Hand-over after the customer visit

The customer is a specialist maker of end-of-line packing equipment who sells through dealers. They want a palletizing cell: a collaborative robot arm on its own cabinet that takes cartons from a conveyor and stacks them on pallets. Their users are small packing halls that change lines often. Volume is 100 cells a year.

**Work.** Cartons are 400 x 380 x 200 mm, up to 8 kg, closed, with two 12 mm straps each way. The conveyor ends at one end of the cell, 660 mm above the floor; some slope by 10°. Stack to 1.2 m above the floor on two Euro pallets (EN 13698-1), so that one fills while the other is changed. Six cartons a minute, placed within 5 mm. The arm carries 12.5 kg, gripper included. A stop or power cut must not drop the carton.

**Place.** No floor bolts. Without pallets, the cell fits 2.3 x 1.8 m. It weighs under 450 kg, goes through a 0.8 m door with its add-ons off, and is moved by the hall's fork truck. Indoor hall with card dust; the arm is IP54. People walk past without a fence (ISO 10218, ISO/TS 15066), and should see from across the hall that it is running.

**Connections.** One 230 V socket, 735 W rated. Air at 6 bar through 8 mm tube, at most 250 l/min. Dealers fit their own tools to ISO 9409-1-50-4-M6. They also put the arm on existing stands with four M8 on a 170 mm circle and two 8 mm pins.

**Price.** Middle of the market: cost counts, but a dealer's call-out costs more than a better part.

**Maker.** An ordinary machine builder's shop: welding, machining, sheet work, coating and assembly. Outside suppliers cover castings, mouldings, printed parts, extrusions, forgings, stampings, springs, rubber and electronics.

---

**Reaching two pallets from one place**

I put the arm between the two pallets, so that it serves one while the other is changed. A gantry would have to span both pallets, about 2.4 m, and breaks the 1.8 m width. A four-axis arm keeps its tool level. On a conveyor that slopes by 10°, a 290 mm gripper would then stand 50 mm off at one end. So the arm has six axes.

The worst carton is at the far outer corner. Allowing for a pallet left 54 mm off its guide rail, its middle lies 1083 mm from the base axis. With the wrist pointing outward, the wrist centre is 949 mm out from the shoulder. On the bottom layer it is 466 mm below the shoulder, and at 1.2 m it is 390 mm above. That makes 1057 and 1026 mm of the 1184 mm that an upper arm of 612.7 and a forearm of 571.55 give. A lifting column would only help above about 1.5 m, so the pedestal is fixed. Its mounting face, at 868 mm, puts the shoulder near the middle of the working height. The base axis stands about 40 mm past the pallet's middle, toward the conveyor, and the arm picks 320 mm beyond the cell's end.

**Holding a strapped carton**

Three 400 mm cartons fill the pallet's 1200 mm, so a clamp on those ends would hit the neighbours. I lift by the top. Separate hard-lipped cups leak where they land on a strap; a 25 mm foam pad closes round it. The pad has 21 cells of 24 mm. At -40 kPa they hold 21 x 452 mm² x 0.04 = 380 N. An 8 kg carton lifted at 5 m/s² needs 118 N. If the six cells over straps hold nothing but still seal, 271 N remain.

Card leaks, by estimate 90 l/min through all the cells. A two-stage ejector draws 108 l/min at that vacuum, for 210 l/min of compressed air. Its supply valve is open without power, so a stop keeps the vacuum. The ejector sits inside a sintered nylon body: a hollow shape with a hump, at 100 a year, doesn't pay for a mould. Aluminium sleeves take the mounting screws' preload through the printed roof.

**Torque, joint by joint**

Each joint has a frameless motor on a hollow shaft, a 100 to 1 strain wave gear and a crossed roller bearing. In a two-stage planetary gear at 10 to 1 a stage, a 110 mm ring leaves a sun of 12 mm, too small for the leads' 16 mm tube. At 70 % gear efficiency:

- Base and shoulder: 280 N m lasting needs 4.0 N m from a 4.2 N m motor. The peak is 330 N m.
- Elbow: 133 N m lasting needs 1.9 N m, all that its motor gives. The peak is 150 N m.
- Wrists: 29 N m lasting needs 0.41 of 0.42 N m. The peak is 54 N m.

With the forearm level, 12.5 kg at 0.69 m puts 85 N m on the elbow. The arm's own parts raise that to an estimated 128 N m. Another kilogram at wrist 1, 0.57 m out, costs 5.6 N m, more than the 5 that are left, so the wrists get a smaller joint of their own. Three sizes cover six axes, with barrels of 150, 118 and 95 mm. The shoulder needs an estimated 245 N m over the pallets and the pick place, but about 290 stretched out level. It can give that for minutes only.

A spring lifts each brake's pin between the arms of a star on the motor shaft when power goes. A rigid star would shock the gear, so it sits between bronze washers and slips. At the shoulder that is 0.27 x 470 N x 2 faces x 16 mm = 4.1 N m, or 410 N m at the output. The arm needs 290.

The housings are A356 sand castings with milled seats. A die won't pay at 100 to 300 of a size a year, and milling from solid wastes most of the block. Links are turned 6061 tube, 108 mm with a 6.5 mm wall and 86 mm with 4 mm. Each spigot is held by radial countersunk screws under a rubber band, and a pin lets it enter one way only. The blue caps are moulded, with a slanted rim that rises on one side to clear the housing's side port.

**Leads inside, air outside**

Two 48 V cores and a data pair pass every joint through a tube that turns with the output, inside the hollow shaft. They lie round each other in two loose turns, which take up a full turn of the joint. The tubes' bores are 13 and 10 mm. In the elbow's 10 mm an 8 mm air tube would leave 2 mm, too little for the 2.1 mm power cores. So it runs outside in four ties, with loops at shoulder, elbow and wrist. The price is a tube that can snag, and programs that mustn't wind it up. A torn tube drops the carton, so the controller must limit each joint to where its loop stays free. The limits are still to be found, by testing the loops for snags.

**A base that stands by its own weight**

The arm's moment goes into a 120 x 120 x 6 steel column, 713 mm tall. At 330 N m the column's tilt moves the tool 0.25 mm at 1.3 m. Its foot plate is bolted to a 20 mm deck on two cross tubes. Two more such slabs, 30 kg each, are ballast and carry the controller and the electrical plate. Each of these lies on a cross tube and a fork pocket.

With the arm stretched sideways, it tips the cell about the feet with 178 N m: 290, less the arm's and load's weight at 0.25 m. The other 367 kg hold with 900 N m.

The frame is welded S235 tube. A shell of folded sheet alone would need local stiffening at every foot, stop and slab. Panels and hood are laser-cut DC01, mostly folded. A floor sheet makes the fan's air cross the cabinet to the outlet filter. HDPE rails with lead-ins guide the pallets, and steel stops on a cross beam end their travel. A sensor looks at each pallet's middle block.

**Building and servicing**

Each joint is built on the bench. The gear is meshed in plain view, with the wave generator last, and the output bearing's shim is ground to the measured gap. Base joint, shoulder joint and upper arm are joined on the bench and set on the foot, and the rest follows outward: thread the leads, screw the spigots, pull on the bands, connect the boards and close the caps. A dealer can change a joint in the reverse order. Each side panel comes off with two quarter-turn locks.

**What holds and what doesn't**

- Size: met with the arm turned in over the cabinet, about 2.04 x 1.61 m of the 2.3 x 1.8 m, from the pendant's lead to the stop beam.
- Door: met, 650 of 800 mm over the rails, with the arm folded lengthwise and the stop beam off (two M10 screws).
- Mass: met by estimate, 400 of 450 kg: 397 for the pieces and 3 for the cables.
- Floor bolts: none needed for a still load; a hard stop at full reach and a pallet truck's push on a pallet stop are to be tested.
- Fork truck: met in the hall. With the feet as set, only 18.5 mm is free below the floor sheet, so two fork pockets cross the frame, 680 mm apart. They are as high as the cross tubes and leave the arm, the hood and the pallet rails at their heights. Their mouths, 172 x 52 mm, take forks of up to 120 x 40. They lie 0.73 and 1.41 m from the operator end, and the cell's centre of mass, by estimate at about 1 m, is between them. The rails cover the mouths and must come off for a move, with five M6 screws each, and so must the stop beam. Carried this way the cell is about 2 m wide, from the pendant's lead to the air inlet, so it goes through the door on skates.
- Pallets, 1.2 m stack and conveyor height: met on reach, with 1057 mm at the worst carton and 987 mm at the pick place, of 1184. The 10° slope is to be tested.
- 12.5 kg: to be tested over the pallets and pick place, where the elbow has only 4 % in hand by estimate; missed as a lasting hold at full stretch. A lasting hold needs a larger shoulder gear, and the motor must be checked, as 4.2 N m x 100 x 0.7 gives 294 N m for about 290; does the buyer want it?
- Six cartons a minute: to be tested. The longest base swing, about 130°, takes 1.1 s at full speed, but contact limits near people may slow it.
- 5 mm placing: to be tested; the column's share is small.
- Carton kept on a stop: not shown. The valve keeps the vacuum, but the 118 N is for a straight lift; a hard stop's sideways pull and tilt have to be worked out against the pad's grip. On a power cut: missed. The valve stays open, but the cell has no air reservoir, so the carton drops if the hall's pressure fails. It needs a reservoir behind a check valve and a battery, sized to let the arm set the carton down first; the isolator must cut off the battery too.
- IP54: to be tested.
- People passing without a fence, to ISO 10218 and ISO/TS 15066: missed. Nothing in the cell senses people. Scanners must slow the arm near them, even where a stack hides them from the cabinet, to speeds worked out from ISO/TS 15066. The scanners' places and ranges have to be worked out too.
- Running light: met. The controller lights green strips on both sides and the operator end only while the arm works. The conveyor end has none: there the conveyor and its cartons would hide a strip, as full pallets hide most of those on the sides. So a green lamp on the pendant's post lights with them, 1753 to 1813 mm above the floor. The stacks end at 1200 mm, and the raised elbow at 868 + 181 + 613 + 59 = 1721 mm. From 3 m away, an eye at 1.6 m sees the lamp's middle over that elbow, as the line of sight passes it at 1725 mm. The post stands 958 mm behind the base axis, where a carton swung right round would hit it. So the base turns only 130° clockwise and 155° anticlockwise, seen from above and counted from the conveyor; the pallets need about 118 and 147°. Programs mustn't reach over backward either.
- 230 V, 735 W: met, 615 W for the controller and 120 W for the 24 V supply. Its lights, lamp and fan take 45 W, which leaves 75 W for losses, relay, network switch and sensors.
- Air: met, 210 of 250 l/min.
- Tool flange and 170 mm foot circle: met. The flange has four M6 on 50 mm, a 31.5 mm recess and a 6 mm pin hole; the foot has four holes for M8, and a hole and a slot for the 8 mm pins.
- Price: not costed; parts and work have to be priced before release.

**No release while a carton can fall**

The air reservoir with its battery, the scanners and the larger shoulder gear aren't in the model that follows. All hold up its release except the gear, which waits for the buyer's answer. The joint limits that protect the air tube must be set, and the grip in a hard stop worked out, before release too.

design.py (build123d, millimetres) builds the pieces and their assembly, and ends with product, the parts list, where each made piece names the folder of its shop programs. Its other words: bodies: what moves as one, the first standing still; joins: how the copies of a body hold; joints: a tree, each at 0 in the pose drawn; stops: copies that meet at the end of a range; couples: gears, screws, belts and cables; springs: their two ends; cables: drawn only; order: each copy with the way it comes from, and how far; show: about six seconds of the product at work; beside: lies by the product; yearly: how many are made in a year; spec: the ratings, loads, sizes and flows of such a product; drives: what moves each axis; tools: tool points with their payload; tolerances: datums, sizes and fits that matter, by piece. Part 1 of 5:

FILE: design.py
"""Palletizing cell: a six-axis collaborative arm with a vacuum gripper on a sheet-steel cabinet."""

import functools
import math
from collections import defaultdict
from types import SimpleNamespace

from build123d import *


# ---------------------------------------------------------------- the arm
BASE_X, BASE_Z = 1115, 868  # the base axis and its mounting face
SHOULDER_HEIGHT, UPPER_ARM, FOREARM = 180.7, 612.7, 571.55
WRIST_OFFSET, WRIST_LINK, TOOL_LINK, WRIST_CENTRE = 174.15, 119.85, 116.55, 63
SWING, UPPER_RISE, FORE_RISE, GRIP_TURN = -55, 77.5, -21, 45
ELBOW_FOLD = 160  # each way from straight: the joint itself turns 360, but wrist 1 then meets the shoulder
BASE_TURN = (-130, 155)  # from the conveyor: serves both pallets, and keeps a carton off the console and the lamp's post
RATIO, GEAR_YIELD = 100, 0.7
SEAM = 1.2  # running gap at each joint; the slide ring leaves 0.4 of it
RING_T, BAND_T, BAND_GRIP = 0.8, 2, 0.4
GASKET_T, GASKET_SEAT = 3, 2  # closed-cell foam, squeezed by a third
RIM_SLOPE, CAP_WALL, CAP_CROWN, CAP_BOSS, CAP_DRAFT = 14, 2.5, 1.5, 9.2, 1 / 80
CAP_BEAD = (0.7, 2)  # the lip along a cap's rim: how far it stands out, and its height
CAP_FLOOR, CAP_SEAL_T = 2, 0.5  # under a cap screw's head
SLIP, SOCKET_SLIP, PRESS, RELIEF = 0.03, 0.04, 0.02, 0.3  # off a pilot; off a spigot; on a bearing seat; off a spigot that seats on its shoulder
INDEX_D, INDEX_L, INDEX_OUT, INDEX_AT, INDEX_PLAY = 3, 6, 2.5, 3.5, 0.05  # the pin that clocks a spigot in its socket's slot
PILOT, SEAL_GRIP = 1.5, 0.3  # length of the pilots inside a joint; a lip seal's oversize
CLAMP_GAP, SHIM_T = 0.3, 0.5  # the clamp ring stands off its housing; the shim under the output bearing's inner ring
SEAL_W, TUBE_SEAL_W, WAVE_T = 4, 3, 0.8  # seals outside and inside the motor shaft, and the wave spring
BALL_GRIP, SNUG, BOSS_WALL = 0.007, 0.01, 2.5  # a motor bearing's k5 seat; the play of the front one's outer ring and of the wave generator; the wall round a bearing
KEEPER_T, KEEPER_W, KEEPER_DEEP, SHAFT_GROOVE = 0.8, 0.85, 0.7, 0.5  # the front bearing's retaining rings, and their grooves in flange and shaft
FLOAT, GEAR_CLEAR = 0.25, 0.6  # off the pilots of both motor flanges, which are centred on the running gear; the front one's recess
LOCK_SCREW, LOCK_SUNK, LOCK_N, LOCK_PHASE = (3, 8), 1.9, 3, 15  # hold the centred front flange on the circular spline
TUBE_GRIP, JOURNAL_PLAY, TUBE_LIP, TUBE_FLAT = 0.03, 0.04, 1, 0.2  # the wire tube in the output hub and in the encoder's, the lip that it stands on, and the flat at its tail
PLATE_T, BOARD_T, BRACKET_T, POST_LOW, NOTCH_W, NOTCH_R, BOARD_BORE = 3.5, 1.6, 1, 12, 18, 5, 22  # the stack under a cap
BRACKET_D, BRACKET_BORE, BRACKET_SLOTS = 42, 22, ((14, 15), (18, 75))  # the tie slots' radii and phases
MOTOR_TRACK, OUTPUT_TRACK, TRACK_W, MAGNET_T, MAGNET_PLAY = 17.5, 15, (5, 6), 1, 0.05  # radii and widths of the two magnet rings
MOTOR_HEAD, OUTPUT_HEAD, READ_GAP, MOTOR_READER, OUTPUT_READERS = 2.1, 1.8, 0.5, 180, (180, 0)  # two opposed heads cancel a ring's run-out
HUB_H, HUB_LIP, HUB_SCREW, HUB_SCREW_Z, HUB_CLOCK = 5.6, 0.8, (3, 10), 3.3, 165  # the output ring's hub
COIL_D, COIL_L, COIL_BORE, COIL_POLE, COIL_Y = 15, 21.5, 7.7, 20, 19  # brake solenoid; depths are below the rear flange's upper face
GUIDE_THREAD, GUIDE_DEEP, GUIDE_HEAD, GUIDE_HEAD_T, GUIDE_FLATS = (10, 1), 8, 14, 1.6, 12
PIN_D, PIN_STROKE, ARMATURE_D = 6, 3, 7.5
SPRING_D, SPRING_WIRE, SPRING_COILS, SPRING_L, SPRING_FREE, SPRING_HOLE = 4, 0.35, 16, 8, 14, 4.3  # 0.6 N with the pin up, 1.2 N down
STAR_T, STAR_ARMS, STAR_TIP, STAR_BOW, STAR_FILLET, STAR_EYE, STAR_PLAY = 1.5, 3, 1.8, 0.3, 20, 2, 0.2
LEAD_BEND, LEAD_LIFT, PHASE_LIFT, BRAKE_LIFT, PORT_LANE = 3.1, 3.1, 16, 2.2, 3  # a lead's least radius, in diameters; the lanes above bracket and board, and beside a port's axis
LAY_TURNS, LAY_CLEAR, LOOSE_LAY, DATA_D, BRAKE_LEAD_D = 2, 2.8, 4, 2, 1.2  # the leads' lay in a wire tube, how far inside its wall, and its radius in a link
WASHER_T, DISC_CONE, TAIL_FLAT, TAIL_PITCH, NUT_D, NUT_HOLES = 0.8, 0.3, 1, 0.75, 50, (3, 45)  # the star's friction clutch


def joint_size(name, **sizes):
    """One size of joint. z runs from the seam at its output toward its cap, x toward its side port."""
    j = SimpleNamespace(name=name, **sizes)
    j.port_d, j.band_seat, j.room = j.barrel - 2, j.barrel - 2 * BAND_T, j.barrel - 2 * j.wall
    j.rim = j.centre + j.port_d / 2 + 1.5  # the slanted rim's highest point
    j.front_od, j.rear_od = j.front_d + j.ball_ring, j.rear_d + j.ball_ring
    j.face = SEAM + j.clamp_t
    j.z_roller = j.face - PILOT
    j.z_hub = j.z_roller + j.roller_w
    j.z_tube = j.z_hub - PILOT + TUBE_LIP
    j.z_cup = j.z_hub + j.hub_t
    j.z_spline = j.z_cup + j.cup_l
    j.z_front = j.z_spline + j.spline_w
    j.z_nose = j.z_front - 2
    j.z_shelf = j.z_front + j.front_t
    j.z_ball = j.z_front + SEAL_W + 2
    j.z_keeper = j.z_ball + j.ball_w
    j.z_boss = j.z_keeper + 2.5
    j.z_stack = j.z_boss + (1.5 if j.front_od + 2 * BOSS_WALL < j.gap_d else j.winding + 0.5)  # the larger bearings nest in the end windings
    j.z_rear = j.z_stack + j.stack + j.winding + 0.5 + PILOT
    j.z_plate = j.z_rear + PLATE_T
    j.z_rear_ball = j.z_plate - 1 - j.ball_w
    j.z_clutch = j.z_plate + 1.5
    j.z_star = j.z_clutch + WASHER_T
    j.z_disc = j.z_star + STAR_T + WASHER_T
    j.z_nut = j.z_disc + j.disc_t + DISC_CONE
    j.z_board = j.z_plate + POST_LOW
    j.z_end = j.z_board - MOTOR_HEAD - READ_GAP
    j.z_track = j.z_board + BOARD_T + OUTPUT_HEAD + READ_GAP
    j.z_tail = j.z_track + HUB_H - HUB_LIP
    j.z_parts = j.z_board + BOARD_T
    j.z_bracket = j.z_parts + j.post_high
    j.z_lead = j.z_bracket + LEAD_LIFT
    j.roller_mid = (j.roller_d + j.roller_od) / 2
    j.neck = j.roller_mid - 8  # the output seal runs here
    j.shelf_bore = j.stator - 2 * j.stator_rim + 1
    j.disc = j.room - 2.5  # rear flange and board
    j.sleeve_pcd = (j.stator + j.sleeve) / 2
    j.pin_r = j.stator / 2 + COIL_D / 2 + 2
    j.pin_angle = math.degrees(math.asin(COIL_Y / j.pin_r))
    j.pin_at = (math.sqrt(j.pin_r**2 - COIL_Y**2), COIL_Y)
    j.tail, j.nut_thread, j.notch = j.rear_d - 2, j.rear_d - 3, j.stator / 2 - 7.5
    j.front_seat, j.rear_seat = j.front_d + BALL_GRIP, j.rear_d + BALL_GRIP
    j.bore, j.tube_seal, j.tube_bore = j.tube + 1, j.tube + 6, j.tube - 2 * j.tube_wall
    j.boss_t = round(0.084 * j.teeth_d, 1)
    j.z_seat = j.z_cup + j.boss_t + j.nut_t  # the tube is a press fit up to here
    j.amps = math.ceil(j.peak / (RATIO * GEAR_YIELD) / j.kt)  # at the peak torque: 23, 16 or 6
    (x, y), out = j.bus_at, j.motor_at
    j.plugs = {"power in": (x, y), "power out": (x, -y), "data in": (-4.8, 35), "data out": (4.8, 35), "motor": (0, -out), "brake": j.brake_at}
    return j


# The first line of each size is its outside
SHOULDER = joint_size(
    "Shoulder", barrel=150, centre=88, port=88, top=178, edge=10, band=12.5, posts=6, post_r=63.5, post_phase=30,
    wall=5.5, socket=138, spigot=15, radials=20, radial=(4, 12), radial_at=7.2, clamp_t=8.8, clamp_pcd=134, clamp=(5, 14),
    roller_d=80, roller_od=120, roller_w=16, roller_shoulder=112, hub_t=5, web=12.5, cup=(8, 35), nut_t=9.5,
    gear=32, spline_od=110, spline_w=14, spline_pcd=100, spline=(5, 30), cup_l=23.8, teeth_d=81.3, boss=52, boss_bore=26, boss_pcd=40,
    front_t=5, front_d=40, rear_d=30, ball_ring=12, ball_w=7, wave_pcd=32, wave=(4, 20), tube=16, tube_wall=1.5, post_high=18,
    stator=85, stack=40, winding=5.5, stator_rim=2.2, gap_d=63, rotor_bore=51, sleeve=103,
    star_hub=36, star_root=14, star_window=(9, 44), disc_d=40, disc_t=0.7, disc_free=1.8, disc_newtons=470,
    bus_at=(44, 11.5), bus_pitch=11, motor_at=46, motor_pitch=5, brake_at=(17, 44), phase_core=2.6, phase_y=1, near_y=-5.5,
    torque=4.2, rpm=2000, kt=0.21, gear_mean=281, rated=280, peak=330, speed=120, grams=(445, 178, 230, 505, 245, 335, 410, 290))
ELBOW = joint_size(
    "Elbow", barrel=118, centre=67, port=70, top=143, edge=8, band=10.5, posts=4, post_r=49.5, post_phase=45,
    wall=4.5, socket=107, spigot=12.5, radials=16, radial=(3, 10), radial_at=6, clamp_t=6.8, clamp_pcd=108.5, clamp=(4, 10),
    roller_d=70, roller_od=100, roller_w=13, roller_shoulder=93, hub_t=4, web=8, cup=(6, 25), nut_t=6.5,
    gear=25, spline_od=85, spline_w=10, spline_pcd=75, spline=(4, 20), cup_l=21.8, teeth_d=63.5, boss=40, boss_bore=20, boss_pcd=30,
    front_t=4, front_d=30, rear_d=25, ball_ring=12, ball_w=7, wave_pcd=24, wave=(3, 14), tube=12, tube_wall=1, post_high=10,
    stator=70, stack=28, winding=5, stator_rim=2, gap_d=51, rotor_bore=40, sleeve=84,
    star_hub=31, star_root=13, star_window=(8, 37), disc_d=34, disc_t=0.5, disc_free=1.5, disc_newtons=240,
    bus_at=(36, 16), bus_pitch=11, motor_at=40, motor_pitch=5, brake_at=(17, 44), phase_core=2.2, phase_y=0.5, near_y=-5.5,
    torque=1.9, rpm=3000, kt=0.14, gear_mean=140, rated=133, peak=150, speed=180, grams=(210, 84, 110, 250, 145, 175, 205, 145))
WRIST = joint_size(
    "Wrist", barrel=95, centre=WRIST_CENTRE, port=WRIST_LINK - WRIST_CENTRE, top=122, edge=7, band=9, posts=3, post_r=39, post_phase=60,
    wall=4, socket=85, spigot=10.5, radials=8, radial=(3, 8), radial_at=4.9, clamp_t=5.3, clamp_pcd=87, clamp=(3, 8),
    roller_d=50, roller_od=80, roller_w=13, roller_shoulder=73, hub_t=3, web=6, cup=(5, 20), nut_t=5.5,
    gear=20, spline_od=70, spline_w=7.5, spline_pcd=62, spline=(3, 16), cup_l=21.3, teeth_d=50.8, boss=32, boss_bore=16, boss_pcd=24,
    front_t=3, front_d=30, rear_d=20, ball_ring=7, ball_w=4, wave_pcd=24, wave=(3, 10), tube=12, tube_wall=1, post_high=10,
    stator=50, stack=14, winding=4, stator_rim=1.6, gap_d=35, rotor_bore=26, sleeve=64,
    star_hub=25, star_root=11, star_window=(6, 27), disc_d=28, disc_t=0.4, disc_free=1.05, disc_newtons=90,
    bus_at=(28, 12.5), bus_pitch=5, motor_at=31.5, motor_pitch=3.5, brake_at=(24, 22.5), phase_core=1.6, phase_y=-2, near_y=-4,
    torque=0.42, rpm=3000, kt=0.14, gear_mean=64, rated=29, peak=54, speed=180, grams=(130, 56, 70, 69, 43, 49, 160, 110))
TERMINAL_MOUTH, BUS_CORES = 4.5, (2.6, 2.6, 2.6, 2.1, 2.1, 2.1, 1.5)  # terminals; the cores that feed each board: 2.5, 1.5 and 0.5 mm2
BUS_VOLTS, BUS_AMPS, BUS_PEAK, COIL_OHMS = 48, 12, 24, 72  # the arm's supply, lasting and for 5 s; a brake's coil
CLAMP_N, SPLINE_N, CUP_N, WAVE_N, REAR_N, REAR_PHASE = 12, 12, 8, 4, 4, 60  # screws in each circle

FOOT_D, FOOT_RIM, FOOT_CONE, FOOT_PCD, FOOT_SCALLOP = 190, 10, 68, 170, 19
FOOT_H = SHOULDER_HEIGHT - SHOULDER.centre
FOOT_HOLLOW, SCALLOP_R = (136, 133), 2  # leaves a wall of 7.5 behind the scallops; the fillet round a screw's seat
FOOT_WEB, FOOT_PIN, FOOT_PIN_PHASE, FOOT_PIN_IN, FOOT_SLOT = 40, 8, 45, 10, 11
ADAPTER_LEG = 69.7
UPPER_TUBE, FORE_TUBE = 108, 86
UPPER_WALL, FORE_WALL = 6.5, 4
UPPER_L, FORE_L = UPPER_ARM - SHOULDER.port - ELBOW.port, FOREARM - ADAPTER_LEG - WRIST.port
UPPER_PLANE = SHOULDER.port + SHOULDER.centre
FORE_PLANE = UPPER_PLANE - ELBOW.centre - ADAPTER_LEG
WRIST_COLLAR = WRIST_OFFSET - FORE_PLANE - WRIST.centre - WRIST.port  # wrist 1 stands off by this
TOOL_L, TOOL_BODY = TOOL_LINK - WRIST.centre, 42
TOOL_WEB, TOOL_WEB_T, TOOL_SOCKET_Z, TOOL_SOCKET_IN, TOOL_LEAD = 21, 5, 29, 6, (5, 37)
SENSOR_D, SENSOR_L, SENSOR_PCD, SENSOR_PHASE, SENSOR_PILOT, SENSOR_PIN = 60, 22, 42, (65, 20), 1.5, 5  # screws above and below
SENSOR_PIN_PHASE = (SENSOR_PHASE[0] - 45, SENSOR_PHASE[1] + 135)
TOOL_BOARD, TOOL_BOARD_BORE, TOOL_BOARD_Z, TOOL_BOARD_PCD, TOOL_BOARD_PHASE = 79, 12, -15, 73, 90
TOOL_PLUGS = {"power": (-24, 0), "data": (22, 0), "sensor": (0, 15), "socket": (0, -24)}  # on the tool board
TOOL_RELIEF = (10, 1.5)  # under the pins of its power terminal
ISO_D, ISO_PCD, ISO_RECESS, ISO_PIN = 63, 50, 31.5, 6  # ISO 9409-1-50-4-M6

# ---------------------------------------------------------------- the gripper, below the tool face
GRIP_DISC, GRIP_DISC_T, STEM_D, STEM_L, STEM_PCD = 69, 10, 10, 35, 30
GRIP_L, GRIP_W, GRIP_R, GRIP_FLOOR = 290, 140, 30, 99
GRIP_WALL, GRIP_BOSS, GRIP_PIP, ROOF_BEAM, ROOF_BEAM_T = 4, 15, 8, (-20, 22), 10
GRIP_ROOF = GRIP_DISC_T + STEM_L
GRIP_SEAM = (1, 0.5)  # the line down the body's nose: wide and deep
SLEEVE_D, SLEEVE_PLAY, SLEEVE_FLANGE, SLEEVE_BOSS, WIDE_WASHER = 8, 0.2, (15, 1.5), 16, (5.3, 15, 1.2)  # the steel washer is ISO 7093 M5
GRIP_ROWS = [(-GRIP_FLOOR, 0, GRIP_L, GRIP_W, GRIP_R), (-85, 0, GRIP_L, GRIP_W, GRIP_R), (-72, 2, 280, 134, 32),
             (-59, 16, 236, 120, 36), (-GRIP_ROOF, 36, 170, 92, 36)]  # z, middle, length, width, corner
HUMP_ROWS = [(-74, 84, 100, 104, 36), (-48, 82, 98, 100, 36), (-33, 80, 84, 86, 34), (-26, 78, 52, 54, 22)]
SUCTION_T, FOAM_T, FOAM_SQUEEZE = 3, 25, 7
SUCTION_GRID, SUCTION_PITCH, SUCTION_HOLE, FOAM_HOLE, GRIP_SCREW_Y = (7, 3), 36, 1.5, 24, 60
GRIP_SCREWS = [(x, y) for x in (-108, 0, 108) for y in (-GRIP_SCREW_Y, GRIP_SCREW_Y)]
AIR_AT, LEAD_AT = (-34, 9), (-28, -12)
EJECTOR, EJECTOR_NECK, EJECTOR_SHIFT, EJECTOR_AT, EJECTOR_SCREW, BONDED_T = (76, 56, 32), 14, 3, (78, 0), 17, 1.5
SILENCER_L, SILENCER_BORE, FILTER_D, FILTER_H = 28, 11, 40, 14
SUCTION_Z = -GRIP_FLOOR - GASKET_SEAT - SUCTION_T
TOOL_DROP = FOAM_T - FOAM_SQUEEZE - SUCTION_Z
HOSE_D, HOSE_LIFT, TIE_W, TIE_T, UPPER_TIES, FORE_TIES = 8, 10, 7.6, 1.5, (180, 386), (66, 373)
CARTON, CARTON_SHIFT, CARTON_R, CARTON_FLAP = (400, 380, 200), (20, 22), 5, (384, 4, 185)
STRAP_X, STRAP_Y, STRAP_W, STRAP_T = 90, 143, 12, 0.8
PALLET, PALLET_AT = (1200, 800, 144), (1073, -779)  # EN 13698-1

# ---------------------------------------------------------------- the cabinet: x from the operator end, y from its middle
CELL = Rot(0, 0, 90)  # how the cell stands on the floor: the operator end looks toward -y
LENGTH, WIDTH, HEIGHT = 1850, 590, 800
POST, POST_T, TUBE_T, TUBE_R = 90, 5, 3, 6  # posts and stop beam have the thicker wall
SILL_W, SILL_H, SILL_Z, SOLE_T = 50, 100, 20, 10
SILL_TOP, HOOD_Z = SILL_Z + SILL_H, 645
SIDE_SPAN, END_SPAN = LENGTH - 2 * POST, WIDTH - 2 * POST
HOOD_T, HOOD_LIP, BEVEL_WIDE, BEVEL_SLIM = 2, 50, 58, 22
LIP_R, BEVEL_R, PANEL_R = 6, 10, 4  # the long bends are rounder
HOOD_SCREWS, HOOD_SCREW_Y = (-720, -240, 240, 720), 259
LIGHT_Z, LIGHT_H, LIGHT_LONG, LIGHT_SHORT, LIGHT_Y = 666, 10, 1546, 156, 98
PANEL_T, PANEL_LIP, PANEL_GAP, END_T, END_LIP = 1.5, 24, 2, 2, 25
PANEL_H = HOOD_Z - SILL_TOP - 3
LOCK_X, LOCK_Z, LOCK_D, TONGUE_L, TONGUE_T = 780, 552, 22, 47, 3
HANDLE_X, HANDLE_Z, HANDLE, HANDLE_CUT = 310, 579, (143, 33), (133, 25)
PANEL_PINS, PANEL_PIN_IN = (-600, 600), 14
FLOOR_T, FLOOR_LAP, FLOOR_SOLE = 1.5, 20, 10  # the bottom sheet, and its lap under sills and soles
STRIP_W, STRIP_T, STRIP_Z, STRIP_L, STRIP_PITCH, STUD_HOLE = 25, 5, 140, 480, 400, 9
LOCK_GRIP = PANEL_LIP + GASKET_SEAT + STRIP_T  # a foam strip between panel and stop keeps the tongue tight
GUARD_T, GUARD_Z, GUARD_TOP, GUARD_CUT, GUARD_SCREWS = 4, 10, 318, 62, (42, 82)
RAIL_T, RAIL_H, RAIL_Z, RAIL_NOSE, RAIL_LEAD, RAIL_SCREWS = 30, 70, 66, 8, 171, (-600, -300, 0, 300, 600)
SENSOR_X = (150, -150)  # near and far pallet sensor, from the rail's middle as seen from outside: each faces a pallet's middle block
SWITCH_Z, SWITCH, SWITCH_CUT, SWITCH_PITCH = 545, 67, 46, 56
VENT_Z, VENT, VENT_CUT, VENT_PITCH = 370, 150, 122, 136
INLET_Z, INLET_Y = 190, 100  # mains and air enter at the far end
ANGLE, ANGLE_T, ANGLE_IN = 40, 4, 26  # top rails
CROSS, CROSS_X, SLAB, SLAB_T = 60, 160, (400, 480), 20  # cross tubes, deck and ballast
FORK_X, FORK_W, FORK_T = (730, 1410), 180, 4  # fork pockets, as high as the cross tubes
BALLAST_X, DECK_Z = (520, 1525), SILL_Z + CROSS + SLAB_T
COLUMN, COLUMN_T, COLUMN_R, ARM_PLATE, ARM_PLATE_T, ARM_PLATE_R = 120, 6, 12, 200, 20, 15
SHOE, SHOE_T, GUSSET, GUSSET_T, HEAD_T, HEAD_BOLT, HEAD_SUNK, CABLE_BORE = 300, 15, (80, 200), 10, 20, 35, 10, 40
CABLE_Z, CABLE_HOLE, ARM_CABLE, ARM_SOCKET_AT = 400, 50, 12, (-70, 200)  # the arm's cable leaves the column, plug and all, for the controller's side
SHOE_BOLTS = [(a * x, b * y) for x, y in ((120, 60), (60, 120)) for a in (1, -1) for b in (1, -1)]
VALVE_H, VALVE_T, VALVE_SCREWS, VALVE_AT, RISER_AT = 16, 5, (-45, 20), (-84, -16), (118, 70)
CONDUIT_D = 14
BEAM_L, BEAM_PAD, BEAM_BOLT, STOP, STOP_T, STOP_Y, STOP_PITCH = 1600, 10, 150, (230, 140), 8, 730, 94
CONTROLLER, CONTROLLER_FEET = (460, 254, 449), (150, 140)
CHASSIS, CHASSIS_T, CHASSIS_LIP, CHASSIS_WING, CHASSIS_Y, CHASSIS_FEET = (360, 440), 2, 40, 115, 40, (130, 64)  # electrical plate
DIN_L, DIN_Z, AIR_UNIT_AT = 320, (370, 230), (80, 90)
TRAY, TRAY_T, TRAY_X, TRAY_Y = (40, 25), 2, (340, 1700), 200  # cable trays
MAST, MAST_R, MAST_X, MAST_TOP, MAST_FOOT, MAST_FOOT_T, MAST_BOLT, MAST_HOLE_Z = 50, 5, 157, 1085, 100, 6, 38, 875
POST_CAP_T, LAMP_THREAD, LAMP_POLE, LAMP = 8, 16, (22, 660), (45, 60)  # the running lamp stands above the raised elbow
LAMP_Z = MAST_TOP + POST_CAP_T + LAMP_POLE[1]
RIB, RIB_T = (120, 420), 8  # under the hood, below the post
YOKE_T, YOKE_Z, KNOB_Z, YOKE_SCREW_Z, YOKE_PIN = 3, 1029, 1050, 1070, 8
CONSOLE, CONSOLE_T, CONSOLE_AT, CONSOLE_TILT, BACK_T = (390, 185, 61.5), 1.5, (12, 0, 1107), 51, 3
PENDANT, PENDANT_AT, PENDANT_HUMP, PENDANT_PLAY, PENDANT_BOOT = (300, 220, 18), (12, 2), (180, 110, 32), 2, 24
PENDANT_SEAM = (7, 1, 0.8)  # where its two shells meet: the height, and the groove's width and depth
GUIDE_L, GUIDE_LEG, GUIDE_Y, GUIDE_PITCH = 100, 16, -30, 70
GUIDE_X = [PENDANT_AT[0] + side * (PENDANT[0] / 2 + 14) for side in (1, -1)]
STOP_BUTTON_AT, KEY_AT, CONSOLE_CABLE = (-168, 52), (178, 62), (0, -70)
KEY_EYE, KEY_RING, KEY_HANG = (7, 44), 16, 1.8

# ---------------------------------------------------------------- standard sizes
PITCH = {2: 0.4, 3: 0.5, 4: 0.7, 5: 0.8, 6: 1, 8: 1.25, 10: 1.5, 12: 1.75, 16: 2, 20: 2.5}
CLEAR = {3: 3.4, 4: 4.5, 5: 5.5, 6: 6.6, 8: 9, 10: 11, 12: 13.5, 16: 17.5}
CAP_HEAD = {3: 5.5, 4: 7, 5: 8.5, 6: 10, 8: 13, 10: 16, 12: 18}
COUNTERBORE = {3: 6, 4: 7.5, 5: 9.5, 6: 11, 8: 15, 12: 20}
BUTTON_HEAD = {3: (5.7, 1.65), 4: (7.6, 2.2), 5: (9.5, 2.75), 6: (10.5, 3.3), 8: (14, 4.4)}
HEXAGON = {8: (13, 5.3), 12: (18, 7.5)}  # across flats, head
WELD_NUT = {6: (11, 5), 8: (14, 6.5), 16: (24, 13)}  # DIN 929: across flats, height
SUNK, SINK = 2.24, 0.15  # a countersunk head in diameters, and how far it lies below the face
UP, DOWN = (0, 0, 1), (0, 0, -1)


# ---------------------------------------------------------------- sketches and holes
def outline(corners):
    """A face through corners (x, y) or (x, y, radius)."""
    edges, ends = [], []
    for before, here, after in zip([corners[-1], *corners], corners, [*corners[1:], corners[0]]):
        p, r = Vector(*here[:2]), here[2] if len(here) > 2 else 0
        if not r:
            ends.append((p, p))
            continue
        a, b = (Vector(*before[:2]) - p).normalized(), (Vector(*after[:2]) - p).normalized()
        half = math.acos(a.dot(b)) / 2
        ends.append((p + a * (r / math.tan(half)), p + b * (r / math.tan(half))))
        edges.append(Edge.make_three_point_arc(ends[-1][0], p + (a + b).normalized() * (r / math.sin(half) - r), ends[-1][1]))
    edges += [Edge.make_line(p[1], q[0]) for p, q in zip(ends, [*ends[1:], ends[0]]) if (p[1] - q[0]).length > 1e-6]
    face = Face(Wire.combine(edges)[0])
    return face if face.normal_at().Z > 0 else -face


def oblong(length, width, r=0, at=(0, 0)):
    return outline([(at[0] + a * length / 2, at[1] + b * width / 2, r) for a, b in ((-1, -1), (1, -1), (1, 1), (-1, 1))])


def folded(line, t, r):
    """The section of a sheet: its outside follows line, turning left round an inner radius r."""
    ways = [(Vector(*b) - Vector(*a)).normalized() for a, b in zip(line, line[1:])]
    lefts = [Vector(-w.Y, w.X) for w in ways]
    outer, inner = [], []
    for k, (p, a, b) in enumerate(zip(line, [lefts[0], *lefts], [*lefts, lefts[-1]])):
        q, bent = Vector(*p) + (a + b) * (t / (1 + a.dot(b))), 0 < k < len(ways)
        outer.append((*p, (r + t) * bent))
        inner.append((q.X, q.Y, r * bent))
    return outline(outer + inner[::-1])


def half_section(steps):
    """What a round piece is revolved from: corners (diameter, z), or (diameter, z, chamfer)."""
    corners = []
    for before, here, after in zip([steps[-1], *steps], steps, [*steps[1:], steps[0]]):
        p = Vector(here[0] / 2, here[1])
        cut = [p + (Vector(q[0] / 2, q[1]) - p).normalized() * here[2] for q in (before, after)] if len(here) > 2 else [p]
        corners += [(q.X, q.Y) for q in cut if not corners or math.dist(corners[-1], (q.X, q.Y)) > 1e-6]
    return Plane.XZ * outline(corners)


def turn(piece, steps):
    """The turned body of a piece."""
    piece.section = half_section(steps)
    revolve(piece.section, Axis.Z)


def spun(steps):
    return Solid.revolve(half_section(steps), 360, Axis.Z)


def rod(d, low, high, at=(0, 0)):
    return Solid.make_cylinder(d / 2, high - low, Plane((*at, low)))


def slab(face, low, high):
    return Solid.extrude(face.moved(Location((0, 0, low))), (0, 0, high - low))


def hexagon(flats):
    return outline([polar(flats / math.sqrt(3), 30 + 60 * k) for k in range(6)])


def polar(r, angle):
    return r * math.cos(math.radians(angle)), r * math.sin(math.radians(angle))


def circle_of(pcd, count, z, phase=0):
    return [(*polar(pcd / 2, phase + 360 * k / count), z) for k in range(count)]


def square_of(x, y, z):
    return [(a * x, b * y, z) for a in (-1, 1) for b in (-1, 1)]


def point(place, *at):
    return [round(v, 4) for v in (place * Location(Vector(*at))).position]


def way(place, *along):
    return [round(v, 6) for v in (place * Location(Vector(*along))).position - place.position]


def facing(at, out):
    """The place at a point whose z looks along out."""
    return Plane(at, z_dir=out).location


def drill(piece, points, along, d=0, depth=0, tap=0, pitch=0, through=False, sink=0, counterbore=None, ream=False):
    """Holes from points along a direction (one, or one each). A tapped hole is drawn at its major diameter as deep as depth."""
    pitch = pitch or PITCH.get(tap, 0)
    d = round(tap - pitch, 2) if tap else d
    deep = depth + (2.5 * pitch if tap and not through else 0)
    steps = [(0, 0), *([(sink, 0), (tap or d, (d - sink) / 2)] if sink else [(counterbore[0], 0), (counterbore[0], -counterbore[1]), (d, -counterbore[1])] if counterbore else [(tap or d, 0)])]
    steps += [(tap or d, -depth), (0, -depth)] if through else [*([(tap, -depth), (d, -depth)] if tap else []), (d, -deep), (0, -deep - 0.3 * d)]
    tool, ways = spun(steps), along if isinstance(along, list) else [along] * len(points)
    add([tool.moved(facing(p, -Vector(w))) for p, w in zip(points, ways)], mode=Mode.SUBTRACT)
    piece.holes = getattr(piece, "holes", []) + [
        SimpleNamespace(at=tuple(p), along=tuple(w), d=d, depth=depth, deep=deep, tap=tap, pitch=pitch, through=through, sink=sink, counterbore=counterbore, ream=ream)
        for p, w in zip(points, ways)]


def finished(piece):
    """The solid, with the turned section and the holes that its programs are written from."""
    part = piece.part
    part.profile, part.holes = getattr(piece, "section", None), getattr(piece, "holes", [])
    return part


def radial_ring(j, place, d):
    """Points on diameter d, and the ways inward, of the screws that hold a spigot in the socket at place."""
    spots = circle_of(d, j.radials, -j.radial_at, 180 / j.radials)
    return [point(place, *p) for p in spots], [way(place, -2 * p[0] / d, -2 * p[1] / d, 0) for p in spots]


def socket_holes(piece, j, place=Location()):
    """The screws of a socket, and the slot at its +x for the spigot's pin."""
    size, wide = j.radial[0], INDEX_D + INDEX_PLAY
    drill(piece, *radial_ring(j, place, j.band_seat), d=CLEAR[size], depth=(j.band_seat - j.socket) / 2 + 0.5, through=True, sink=SUNK * size + 2 * SINK)
    add(slab(oblong(j.band_seat - j.socket + 2, wide, at=((j.socket + j.band_seat) / 4, 0)), -INDEX_AT - INDEX_D / 2 - 0.5, 1).moved(place), mode=Mode.SUBTRACT)


def spigot_holes(piece, j, place=Location(), wall=None):
    """The tapped holes of a spigot, and the hole of its pin."""
    (size, length), d = j.radial, j.socket - SOCKET_SLIP
    depth = wall + 0.5 if wall else length - (j.band_seat - j.socket) / 2 + 2 * PITCH[size]
    drill(piece, *radial_ring(j, place, d), tap=size, depth=depth, through=bool(wall))
    drill(piece, [point(place, d / 2, 0, -INDEX_AT)], [way(place, -1, 0, 0)], d=INDEX_D, depth=(wall or INDEX_L - INDEX_OUT) + 0.5, through=bool(wall), ream=True)


def port_of(j):
    return Plane((j.port, 0, j.centre), (0, 0, 1), (1, 0, 0)).location


def rim_of(j):
    return Location((0, 0, j.rim - j.barrel / 2 * math.tan(math.radians(RIM_SLOPE))), (0, -RIM_SLOPE, 0))


def socket_cuts(j, place):
    """The bore of a socket, and the seat of its band."""
    bore = spun([(0, 1), (j.socket + 3, 1), (j.socket, -0.5), (j.socket, -j.spigot), (0, -j.spigot)])
    seat = spun([(j.band_seat, 1), (j.band_seat + 24, 1), (j.band_seat + 24, -j.band), (j.band_seat, -j.band)])
    return [bore.moved(place), seat.moved(place)]


# ---------------------------------------------------------------- a joint's made pieces
def housing_skin(j):
    """Barrel and side port, blended."""
    barrel = rod(j.barrel, j.face - 20, j.rim + 20).rotate(Axis.Z, 180)
    tee = barrel.fuse(rod(j.port_d, -j.port, 20).rotate(Axis.Z, 90).moved(port_of(j))).solid()
    return tee.fillet(4, [e for e in tee.edges() if e.geom_type not in (GeomType.LINE, GeomType.CIRCLE)])


def housing_room(j, stock=0, reach=25):
    """All that is hollow in a housing: bearing seat, gear room, motor sleeve, the room under the cap and the port's cable way."""
    s, ease, floor, low, ring = 2 * stock, 0.6 * stock, j.z_stack - 1, j.z_spline + 8, j.spline_od + 10
    trough = [(ring, floor), (ring, low, 1.5), (j.room, low, 1.5)] if j.room - ring > 12 else [(j.room, floor, 1.5)]
    bore = [(j.shelf_bore - s, j.z_rear + stock)] if stock else [(j.shelf_bore, j.z_stack), (j.stator + 0.05, j.z_stack), (j.stator + 0.05, j.z_rear, 0.5)]
    mouth = [(j.roller_od - s, j.face - reach)] if stock else [(j.roller_od + 1, j.face - reach), (j.roller_od + 1, j.face), (j.roller_od, j.face + 0.5)]
    barrel = spun([(0, j.face - reach), *mouth, (j.roller_od - s, j.z_hub - stock, ease), (j.roller_shoulder - s, j.z_hub - stock),
                   (j.roller_shoulder - s, j.z_hub + 5), (j.room - 4, j.z_hub + 5), (j.room, j.z_hub + 7), (j.room, j.z_spline - 1), (j.room - 4, j.z_spline + 1),
                   (j.spline_od - s, j.z_spline + 1), (j.spline_od - s, j.z_shelf - stock, ease), (j.shelf_bore - s, j.z_shelf - stock), *bore,
                   (j.sleeve, j.z_rear + stock), (j.sleeve, floor, 1.5), *trough, (j.room, j.rim + reach), (0, j.rim + reach)])
    solid = spun([(0, 0), (j.barrel, 0), (j.barrel, low), (ring, low), (ring, floor), (j.sleeve, floor), (j.sleeve, j.rim), (0, j.rim)]).rotate(Axis.Z, 180)
    port = rod(j.socket - 5, j.barrel / 4 - j.port, reach).moved(port_of(j)).cut(solid)
    return barrel.rotate(Axis.Z, 180).fuse(port)


def make_housing(j):
    with BuildPart() as housing:
        add(housing_skin(j))
        split(bisect_by=Plane.XY.offset(j.face))
        split(bisect_by=Plane(port_of(j)), keep=Keep.BOTTOM)
        split(bisect_by=Plane(rim_of(j)), keep=Keep.BOTTOM)
        add(rod(j.sleeve + 1, j.z_stack, j.z_rear + 1))  # the motor sleeve stands proud of the rim's low side
        add(housing_room(j), mode=Mode.SUBTRACT)
        add(socket_cuts(j, port_of(j)), mode=Mode.SUBTRACT)
        add(rod(COIL_D + 1, j.z_rear - COIL_L - 0.5, j.z_rear + 1, j.pin_at), mode=Mode.SUBTRACT)  # room for the solenoid
        drill(housing, circle_of(j.clamp_pcd, CLAMP_N, j.face), UP, tap=j.clamp[0], depth=2 * j.clamp[0] + 2)
        drill(housing, circle_of(j.spline_pcd, SPLINE_N, j.z_shelf), UP, tap=j.spline[0], depth=j.spline[1] - j.spline_w - j.front_t + 1.6 * PITCH[j.spline[0]])
        drill(housing, circle_of(j.sleeve_pcd, REAR_N, j.z_rear, REAR_PHASE), DOWN, tap=3, depth=7.5)
        socket_holes(housing, j, port_of(j))
    return finished(housing)


def make_clamp_ring(j):
    """Slips over the crossed roller bearing's outer ring, bears on it and stands clear of the housing, so its screws clamp a ring of any width. It carries the output seal."""
    size, top, pilot = j.clamp[0], j.face - CLAMP_GAP, j.roller_od + SLIP
    with BuildPart() as ring:
        turn(ring, [(j.roller_mid, SEAM, 0.3), (j.barrel, SEAM), (j.barrel, top), (pilot, top, 0.3), (pilot, j.z_roller), (j.roller_mid, j.z_roller)])
        drill(ring, circle_of(j.clamp_pcd, CLAMP_N, SEAM), UP, d=CLEAR[size], depth=top - SEAM, through=True, counterbore=(COUNTERBORE[size], size + 0.3))
    return finished(ring)


def make_output_flange(j, collar=0):
    """The spigot that the next link's socket takes, and the journal of the crossed roller bearing."""
    spigot, low, top = j.socket - SOCKET_SLIP, RELIEF * bool(collar) - collar - j.spigot, j.z_hub - PILOT
    dish, well = j.socket - 2 * j.radial[1] - 6, j.roller_d - 14
    shoulder = [(spigot, -collar), (j.port_d, -collar), (j.port_d, 0), (spigot, 0)] if collar else []
    with BuildPart() as flange:
        turn(flange, [(dish, low), (spigot, low, 0.5), *shoulder, (spigot, SEAM - 0.5), (j.neck, SEAM - 0.5), (j.neck, j.z_roller - SHIM_T, 0.3), (j.roller_d + PRESS, j.z_roller - SHIM_T),
                      (j.roller_d + PRESS, top, 0.5), (j.tube_bore, top), (j.tube_bore, top - j.web), (well, top - j.web), (well, -5), (dish, -5)])
        drill(flange, circle_of(j.boss_pcd, CUP_N, top), DOWN, d=CLEAR[j.cup[0]], depth=j.web, through=True)
        drill(flange, [(0, 0, top - j.web)], UP, d=j.tube_bore, depth=j.web, through=True, sink=j.tube_bore + 2)  # the wires run in over a bevel
        spigot_holes(flange, j, Location((0, 0, -collar)))
    return finished(flange)


def make_shim(j, stock=0):
    """Ground 0.03 thicker than the gap that is measured on each joint, so that the hub nips the bearing's inner ring as it seats on the flange."""
    return make_ring(j.roller_d + 0.3, j.neck - 0.4, SHIM_T + stock)


def make_hub(j):
    """Centres the cup on the crossed roller bearing, clamps its inner ring, and holds the wire tube in its sleeve."""
    low, top, sleeve = j.z_hub - PILOT, j.z_cup + 2, j.boss_bore - 1
    with BuildPart() as hub:
        turn(hub, [(j.tube_bore, low), (j.roller_d - SLIP, low, 0.3), (j.roller_d - SLIP, j.z_hub), (j.neck, j.z_hub), (j.neck, j.z_cup - 0.8), (j.boss, j.z_cup - 0.8), (j.boss, j.z_cup),
                   (j.boss_bore - SLIP, j.z_cup), (j.boss_bore - SLIP, top), (sleeve, top + 0.5), (sleeve, j.z_seat, 0.3), (j.tube, j.z_seat, 0.3), (j.tube, j.z_tube), (j.tube_bore, j.z_tube)])
        drill(hub, circle_of(j.boss_pcd, CUP_N, low), UP, d=CLEAR[j.cup[0]], depth=PILOT + j.hub_t, through=True)
    return finished(hub)


def make_cup_nut(j):
    """The tapped ring inside the cup. It is bonded there on a mandrel through both bores, since the wave generator hides it when its screws go in."""
    outside = j.boss + j.cup[0]
    with BuildPart() as nut:
        turn(nut, [(j.boss_bore, 0, 0.3), (outside, 0, 0.3), (outside, j.nut_t), (j.boss_bore, j.nut_t)])
        drill(nut, circle_of(j.boss_pcd, CUP_N, 0), UP, tap=j.cup[0], depth=j.nut_t, through=True)
    return finished(nut)


def make_wire_tube(j):
    """Held by the output hub alone, it stands 0.5 clear of the motor shaft all round. Hard and ground: the inner seal runs on it at the motor's speed.
    The flat takes the encoder hub's screw."""
    seat, journal = j.tube + TUBE_GRIP, j.tube - JOURNAL_PLAY
    with BuildPart() as tube:
        turn(tube, [(j.tube_bore, j.z_tube), (seat, j.z_tube, 0.3), (seat, j.z_seat), (journal, j.z_seat + 1), (journal, j.z_tail - 1), (journal - 0.8, j.z_tail), (j.tube_bore, j.z_tail, 0.2)])
        add(slab(oblong(2, j.tube, at=(j.tube / 2 - TUBE_FLAT + 1, 0)), j.z_track + MAGNET_T, j.z_tail), mode=Mode.SUBTRACT)
    return finished(tube)


def make_encoder_hub(j):
    """Carries the output encoder's ring. Its lip sits on the tube's end and sets the air gap; one screw frees it, and then the board."""
    outside, spigot = 2 * OUTPUT_TRACK + TRACK_W[1], 2 * OUTPUT_TRACK - TRACK_W[1] - MAGNET_PLAY
    with BuildPart() as hub:
        turn(hub, [(j.tube, 0, 0.3), (spigot, 0, 0.2), (spigot, MAGNET_T), (outside, MAGNET_T), (outside, HUB_H, 0.3), (j.tube_bore, HUB_H, 0.3), (j.tube_bore, HUB_H - HUB_LIP), (j.tube, HUB_H - HUB_LIP)])
        drill(hub, [(outside / 2, 0, HUB_SCREW_Z)], (-1, 0, 0), tap=HUB_SCREW[0], depth=(outside - j.tube) / 2 + 0.3, through=True)
    return finished(hub)


def tail_relief(j):
    """The thread's run-out behind the clutch nut: its diameter and width."""
    return j.nut_thread - 1.1, 1.2


def groove_cut(d, z, width):
    """A shallow groove round a shaft, down to diameter d."""
    return spun([(d, z), (d + 3, z), (d + 3, z + width), (d, z + width)])


def make_motor_shaft(j):
    """Its nose holds the inner seal, a shoulder and a retaining ring the front bearing; two flats on its tail drive the friction washers."""
    front_stop, rear_stop, end = j.front_d + 0.3 * j.ball_ring, j.rear_d + 0.3 * j.ball_ring, j.z_stack + j.stack + 1
    stop = [(front_stop, j.z_stack - 1), (j.rotor_bore + 4, j.z_stack - 1), (j.rotor_bore + 4, j.z_stack)] if j.rotor_bore > j.front_d else [(front_stop, j.z_stack)]
    relief, wide = tail_relief(j)
    with BuildPart() as shaft:
        turn(shaft, [(j.tube_seal, j.z_nose, 0.3), (j.front_seat, j.z_nose, 0.5), (j.front_seat, j.z_keeper), (front_stop, j.z_keeper), *stop,
                     (j.rotor_bore - SLIP, j.z_stack), (j.rotor_bore - SLIP, end, 0.5), (rear_stop, end), (rear_stop, j.z_rear_ball), (j.rear_seat, j.z_rear_ball), (j.rear_seat, j.z_clutch, 0.2),
                     (j.tail, j.z_clutch), (j.tail, j.z_nut), (j.nut_thread, j.z_nut), (j.nut_thread, j.z_end, 0.5),
                     (j.bore, j.z_end, 0.3), (j.bore, j.z_nose + TUBE_SEAL_W), (j.tube_seal, j.z_nose + TUBE_SEAL_W)])
        add(groove_cut(j.front_d - 2 * SHAFT_GROOVE, j.z_ball - KEEPER_W, KEEPER_W), mode=Mode.SUBTRACT)
        add(groove_cut(relief, j.z_nut, wide), mode=Mode.SUBTRACT)
        add([slab(oblong(4, j.tail, at=(side * (j.tail / 2 - TAIL_FLAT + 2), 0)), j.z_clutch, j.z_end) for side in (-1, 1)], mode=Mode.SUBTRACT)
        drill(shaft, circle_of(j.wave_pcd, WAVE_N, j.z_nose), UP, tap=j.wave[0], depth=j.wave[1] - (j.spline_w - 2) + 1.6 * PITCH[j.wave[0]])
    return finished(shaft)


def make_front_flange(j):
    """The front bearing's outer ring slides in between a land and a retaining ring, and takes the wave generator's thrust both ways."""
    rim, recess = j.spline_od - FLOAT, j.z_front + GEAR_CLEAR
    seat, boss, land, seal, groove = j.front_od + SNUG, j.front_od + 2 * BOSS_WALL, j.front_d + 5, j.front_d + 7, j.front_od + 2 * KEEPER_DEEP
    with BuildPart() as flange:
        turn(flange, [(j.teeth_d + 2, j.z_front), (rim, j.z_front), (rim, j.z_shelf, 0.3), (boss, j.z_shelf), (boss, j.z_boss), (seat, j.z_boss, 0.3),
                      (seat, j.z_ball), (land, j.z_ball), (land, recess + SEAL_W), (seal, recess + SEAL_W), (seal, recess, 0.3), (j.teeth_d + 2, recess)])
        add(rod(groove, j.z_keeper, j.z_keeper + KEEPER_W), mode=Mode.SUBTRACT)
        drill(flange, circle_of(j.spline_pcd, SPLINE_N, j.z_front), UP, d=CLEAR[j.spline[0]], depth=j.front_t, through=True)
        drill(flange, circle_of(j.spline_pcd, LOCK_N, j.z_shelf, LOCK_PHASE), DOWN, d=CLEAR[LOCK_SCREW[0]], depth=j.front_t, through=True, counterbore=(COUNTERBORE[LOCK_SCREW[0]], LOCK_SUNK))
    return finished(flange)


def cable_notch(j, start):
    """Where the leads pass a disc, on the port's side."""
    reach = j.disc / 2 + NOTCH_W
    return outline([(start, -NOTCH_W / 2, NOTCH_R), (reach, -NOTCH_W / 2), (reach, NOTCH_W / 2), (start, NOTCH_W / 2, NOTCH_R)])


def make_rear_flange(j):
    seat, low, lip = j.rear_od + PRESS, j.z_rear - PILOT, j.z_rear_ball + j.ball_w + WAVE_T  # the outer ring slides, pushed by the wave spring
    boss, pilot = j.rear_od + 2 * BOSS_WALL, j.stator + 0.05 - FLOAT
    nested = [(boss, j.z_rear_ball), (boss, low)] if j.ball_w > PLATE_T + PILOT - 1 else []
    with BuildPart() as flange:
        turn(flange, [(seat, j.z_rear_ball, 0.3), *nested, (pilot, low, 0.3), (pilot, j.z_rear), (j.disc, j.z_rear), (j.disc, j.z_plate), (boss, j.z_plate),
                      (boss, lip + 1), (j.rear_od - 4, lip + 1), (j.rear_od - 4, lip), (seat, lip)])
        add(slab(cable_notch(j, j.notch), low, j.z_plate), mode=Mode.SUBTRACT)
        drill(flange, circle_of(j.sleeve_pcd, REAR_N, j.z_plate, REAR_PHASE), DOWN, d=CLEAR[3], depth=PLATE_T, through=True)
        drill(flange, circle_of(2 * j.post_r, j.posts, j.z_plate, j.post_phase), DOWN, tap=3, depth=PLATE_T, through=True)
        drill(flange, [(*j.pin_at, j.z_plate)], DOWN, d=GUIDE_THREAD[0] + 0.1, depth=PLATE_T, through=True)
    return finished(flange)


def star_arm(j):
    root, tip = j.star_hub / 2 - 2, j.pin_r + 0.5
    flanks = [[(root, side * j.star_root / 2), ((root + tip) / 2, side * ((j.star_root + STAR_TIP) / 4 + STAR_BOW)), (tip, side * STAR_TIP / 2)] for side in (-1, 1)]
    return Face(Wire([Edge.make_three_point_arc(*flanks[0]), Edge.make_line(flanks[0][2], flanks[1][2]), Edge.make_three_point_arc(*flanks[1][::-1]), Edge.make_line(flanks[1][0], flanks[0][0])]))


def star_window(j):
    """Leaves two slim legs of an arm: round at the hub, with a small eye toward the tip."""
    wide, end = j.star_window
    near, far = Vector((j.star_hub + wide) / 2, 0), Vector(end - STAR_EYE / 2, 0)
    slant = math.degrees(math.acos((wide - STAR_EYE) / 2 / (far - near).length))
    (a, b), (c, e) = ([at + Vector(*polar(d / 2, side * slant)) for side in (1, -1)] for at, d in ((near, wide), (far, STAR_EYE)))
    return Face(Wire([Edge.make_three_point_arc(a, (j.star_hub / 2, 0), b), Edge.make_line(b, e), Edge.make_three_point_arc(e, (end, 0), c), Edge.make_line(c, a)]))


def make_brake_star(j):
    """The pin rises between its arms. Caught at full speed, one arm springs aside and takes up the star's own 0.16, 0.22 or 0.11 J at under 850 N
    and 760, 920 or 770 MPa, two thirds of the strip's 1400 at most; the rotor slips on in the clutch."""
    with BuildPart() as star:
        with BuildSketch() as plan:
            Circle(j.star_hub / 2)
            with PolarLocations(0, STAR_ARMS):
                add(star_arm(j))
            fillet([v for v in plan.vertices() if v.center().length < j.star_hub / 2 + 0.1 and v.X < j.star_hub / 2 - 0.1], STAR_FILLET)
            with PolarLocations(0, STAR_ARMS):
                add(star_window(j), mode=Mode.SUBTRACT)
            Circle((j.tail + STAR_PLAY) / 2, mode=Mode.SUBTRACT)
        extrude(amount=STAR_T)
    return finished(star)

def make_friction_washer(j):
    """One lies on each side of the star, dry. At a friction of 0.27 they slip at 4.1, 1.8 or 0.5 N m, a quarter or less above the joint's peak torque.
    At 0.2 they still hold 1.4 times what the loaded arm drives back through the gear, and at 0.3 they stay under the gear's momentary limit."""
    with BuildSketch() as bore:
        Circle((j.tail + STAR_PLAY) / 2)
        Rectangle(j.tail - 2 * TAIL_FLAT + STAR_PLAY, j.star_hub, mode=Mode.INTERSECT)
    with BuildPart() as washer:
        with BuildSketch():
            Circle(j.star_hub / 2)
            add(bore.sketch, mode=Mode.SUBTRACT)
        extrude(amount=WASHER_T)
    return finished(washer)


def make_clutch_nut(j):
    """Screwed to its shoulder with thread lock, it sets the disc spring's load and the air gap of the motor encoder's ring, which it carries."""
    top, spigot, (hole, pcd) = j.z_end - j.z_nut, 2 * MOTOR_TRACK - TRACK_W[0] - MAGNET_PLAY, NUT_HOLES
    with BuildPart() as nut:
        turn(nut, [(j.nut_thread, 0), (NUT_D, 0, 0.3), (NUT_D, top - MAGNET_T, 0.3), (spigot, top - MAGNET_T), (spigot, top, 0.2), (j.nut_thread, top)])
        drill(nut, circle_of(pcd, 2, 0), UP, d=hole, depth=top - MAGNET_T, through=True)  # for a pin spanner
    return finished(nut)


def make_brake_guide():
    """Passes the rear flange and is screwed into the solenoid; the pin slides in it. z = 0 is under its head."""
    d = GUIDE_THREAD[0]
    with BuildPart() as guide:
        turn(guide, [(PIN_D, -GUIDE_DEEP), (d, -GUIDE_DEEP, 0.7), (d, 0), (GUIDE_HEAD, 0), (GUIDE_HEAD, GUIDE_HEAD_T, 0.3), (PIN_D, GUIDE_HEAD_T)])
        add([slab(oblong(2, GUIDE_HEAD, at=(side * (GUIDE_FLATS / 2 + 1), 0)), 0, GUIDE_HEAD_T) for side in (-1, 1)], mode=Mode.SUBTRACT)
    return finished(guide)


def make_brake_pin():
    """The solenoid's plunger, drawn down on its pole. The armature stays soft and holds the spring; its shoulder meets the guide when the pin is up."""
    shank, shoulder, floor = PIN_D - SLIP, -GUIDE_DEEP - PIN_STROKE, SPRING_L - COIL_POLE
    with BuildPart() as pin:
        turn(pin, [(0, floor), (SPRING_HOLE, floor), (SPRING_HOLE, -COIL_POLE), (ARMATURE_D, -COIL_POLE, 0.3), (ARMATURE_D, shoulder), (shank, shoulder), (shank, GUIDE_HEAD_T, 0.5), (0, GUIDE_HEAD_T)])
    return finished(pin)


def make_ring(bore, outside, height):
    """Springs, bands, slide rings, washers and other plain rings."""
    with BuildPart() as ring:
        turn(ring, [(bore, 0), (outside, 0), (outside, height), (bore, height)])
    return finished(ring)


def make_slide_ring(j):
    return make_ring(j.socket + 0.4, j.barrel - 0.6, RING_T)


def make_band(j):
    # The sleeve is about 4 % smaller and is stretched on; it is drawn at its fitted outside, pressed into its seat
    return make_ring(j.band_seat - 2 * BAND_GRIP, j.barrel, j.band - 0.5)


def make_brake_spring():
    return make_ring(SPRING_D - 2 * SPRING_WIRE, SPRING_D, SPRING_L)


def board_notch(j):
    return cable_notch(j, j.pin_r + 2)


def make_drive_board(j):
    with BuildPart() as board:
        with BuildSketch():
            Circle(j.disc / 2)
            Circle(BOARD_BORE / 2, mode=Mode.SUBTRACT)
            add(board_notch(j), mode=Mode.SUBTRACT)
            with PolarLocations(j.post_r, j.posts, j.post_phase):
                Circle(1.6, mode=Mode.SUBTRACT)
        extrude(amount=BOARD_T)
    return finished(board)


def make_cable_bracket(j):
    """Lies on the posts above the output encoder. The wires bend over in its opening, well clear of the edge, and are tied to its slots."""
    with BuildPart() as bracket:
        with BuildSketch():
            Circle(BRACKET_D / 2)
            with PolarLocations(j.post_r / 2, j.posts, j.post_phase):
                SlotCenterToCenter(j.post_r, 7.4)
            with PolarLocations(j.post_r, j.posts, j.post_phase):
                Circle(CLEAR[3] / 2, mode=Mode.SUBTRACT)
            Circle(BRACKET_BORE / 2, mode=Mode.SUBTRACT)
            for r, phase in BRACKET_SLOTS:
                for k in range(3):
                    SlotArc(Edge.make_circle(r, start_angle=phase + 120 * k, end_angle=phase + 120 * k + 90), 2, mode=Mode.SUBTRACT)
        extrude(amount=BRACKET_T)
    return finished(bracket)


def make_cap_gasket(j):
    stretch = 1 / math.cos(math.radians(RIM_SLOPE))
    with BuildPart() as gasket:
        with BuildSketch():
            Ellipse((j.barrel / 2 - 0.3) * stretch, j.barrel / 2 - 0.3)
            Ellipse(j.room / 2 * stretch, j.room / 2, mode=Mode.SUBTRACT)
        extrude(amount=GASKET_T)
    return finished(gasket)


def cap_dome(j, inset):
    r, top, low = j.barrel / 2 - inset, j.top - inset, j.rim - j.barrel / 4 - 1
    drawn = r - (top - low) * CAP_DRAFT
    return Solid.revolve(Plane.XZ * outline([(0, low), (r, low), (drawn, top - CAP_CROWN, j.edge - inset), (r / 2, top, 4 * r), (0, top)]), 360, Axis.Z)


def cap_room(j):
    """The hollow of a cap, round its screw bosses."""
    seat = j.z_bracket + BRACKET_T
    boss = spun([(0, seat), (CAP_BOSS, seat), (CAP_BOSS + 0.5, j.top), (0, j.top)])
    room = cap_dome(j, CAP_WALL).cut(*[boss.moved(Pos(*p)) for p in circle_of(2 * j.post_r, j.posts, 0, j.post_phase)]).solid()
    return room.fillet(0.8, [e for e in room.edges() if e.geom_type not in (GeomType.LINE, GeomType.CIRCLE)])


def cap_rim(j):
    return Plane(rim_of(j)).offset(GASKET_SEAT)


def make_cap(j):
    seat = j.z_bracket + BRACKET_T
    well = spun([(0, seat), (CLEAR[3], seat), (CLEAR[3], seat + CAP_FLOOR), (6.2, seat + CAP_FLOOR), (6.6, j.top), (0, j.top)])
    with BuildPart() as cap:
        add(cap_dome(j, 0))
        add(cap_dome(j, -CAP_BEAD[0]).split(cap_rim(j).offset(CAP_BEAD[1]), Keep.BOTTOM))
        add(cap_room(j), mode=Mode.SUBTRACT)
        split(bisect_by=cap_rim(j))
        with PolarLocations(j.post_r, j.posts, j.post_phase):
            add(well, mode=Mode.SUBTRACT)
    return finished(cap)


# ---------------------------------------------------------------- a joint's bought pieces
def make_circular_spline(j):
    with BuildPart() as ring:
        turn(ring, [(j.teeth_d + 0.2, 0), (j.spline_od - 0.02, 0, 0.5), (j.spline_od - 0.02, j.spline_w, 0.5), (j.teeth_d + 0.2, j.spline_w)])
        drill(ring, circle_of(j.spline_pcd, SPLINE_N, 0), UP, d=CLEAR[j.spline[0]], depth=j.spline_w, through=True)
        drill(ring, circle_of(j.spline_pcd, LOCK_N, j.spline_w, LOCK_PHASE), DOWN, tap=LOCK_SCREW[0], depth=j.spline_w, through=True)
    return finished(ring)


def make_flexspline(j):
    d, top = j.teeth_d - 0.6, j.cup_l + j.spline_w
    with BuildPart() as cup:
        turn(cup, [(j.boss_bore, 0), (j.boss, 0), (j.boss, 0.4), (d - 0.8, 0.4, 2.5), (d - 0.8, j.cup_l - 1), (d, j.cup_l), (d, top), (d - 2.2, top),
                   (d - 2.2, 1.1, 2.2), (j.boss, 1.1), (j.boss, j.boss_t), (j.boss_bore, j.boss_t)])
        drill(cup, circle_of(j.boss_pcd, CUP_N, 0), UP, d=CLEAR[j.cup[0]], depth=j.boss_t, through=True)
    return finished(cup)


def make_wave_generator(j):
    # An oval hub in a thin ball bearing, which presses the cup's teeth into the ring's; drawn round and without teeth
    d, w = j.teeth_d - 3.2, j.spline_w
    with BuildPart() as plug:
        turn(plug, [(j.bore, 0), (0.82 * d, 0), (0.82 * d, 1.5), (0.92 * d, 1.5), (0.92 * d, 0), (d, 0, 0.3), (d, w - 0.3), (j.front_seat + SNUG, w - 0.3), (j.front_seat + SNUG, w - 2), (j.bore, w - 2)])
        drill(plug, circle_of(j.wave_pcd, WAVE_N, 0), UP, d=CLEAR[j.wave[0]], depth=w - 2, through=True)
    return finished(plug)


def make_roller_ring(j, outer):
    """A ring of the crossed roller bearing; the rollers are the ridge on the inner one."""
    mid, w, ridge = j.roller_mid, j.roller_w, j.roller_w / 4
    edge, far = (mid + 0.6, j.roller_od) if outer else (mid - 0.6, j.roller_d)
    with BuildPart() as ring:
        turn(ring, [(edge, 0), (far, 0, 0.6), (far, w, 0.6), (edge, w), (edge, w / 2 + ridge), (edge + 2 * ridge, w / 2), (edge, w / 2 - ridge)])
    return finished(ring)


def make_ball_ring(j, bore, outer):
    d, w, mid, rim, ridge = bore + j.ball_ring, j.ball_w, j.ball_w / 2, 0.3 * j.ball_ring, j.ball_w / 5
    land, race = bore + rim, bore + 0.2 * j.ball_ring
    with BuildPart() as ring:
        if outer:  # with its shields, and a ridge for the balls
            turn(ring, [(land + 0.2, 0.3), (d - rim, 0.3), (d - rim, 0), (d, 0, 0.3), (d, w, 0.3), (d - rim, w), (d - rim, w - 0.3), (land + 0.2, w - 0.3),
                        (land + 0.2, mid + ridge), (race + 0.1, mid + 0.45), (race + 0.1, mid - 0.45), (land + 0.2, mid - ridge)])
        else:
            turn(ring, [(bore, 0, 0.3), (land, 0), (land, mid - ridge), (race, mid - 0.5), (race, mid + 0.5), (land, mid + ridge), (land, w), (bore, w, 0.3)])
    return finished(ring)


def make_disc_spring(j):
    """At its fitted height, the small end down. It works on the crest of its curve, where a tenth more or less hardly changes its force."""
    bore, outside = j.tail + 0.3, j.disc_d
    with BuildPart() as spring:
        turn(spring, [(bore, 0), (outside, DISC_CONE), (outside, DISC_CONE + j.disc_t), (bore, j.disc_t)])
    return finished(spring)


def make_lip_seal(shaft, outside, width):
    lip, rim = shaft - SEAL_GRIP, outside + SEAL_GRIP
    with BuildPart() as seal:
        turn(seal, [(shaft + 1.5, 0), (rim, 0), (rim, width), (outside - 2, width), (outside - 2, 1), (shaft + 3, 1), (shaft + 2, width - 0.5), (lip, width - 0.5), (lip, width - 1)])
    return finished(seal)


def make_stator(j):
    with BuildPart() as stack:
        turn(stack, [(j.gap_d, 0), (j.stator, 0), (j.stator, j.stack), (j.gap_d, j.stack)])
        add([make_winding_bar(j, k) for k in range(6)], mode=Mode.SUBTRACT)
    return finished(stack)


def make_winding_bar(j, k):
    """The copper in a group of slots."""
    return rod((j.stator - j.gap_d) / 4, 0, j.stack, polar((j.stator + j.gap_d) / 4 - 0.5, 60 * k))
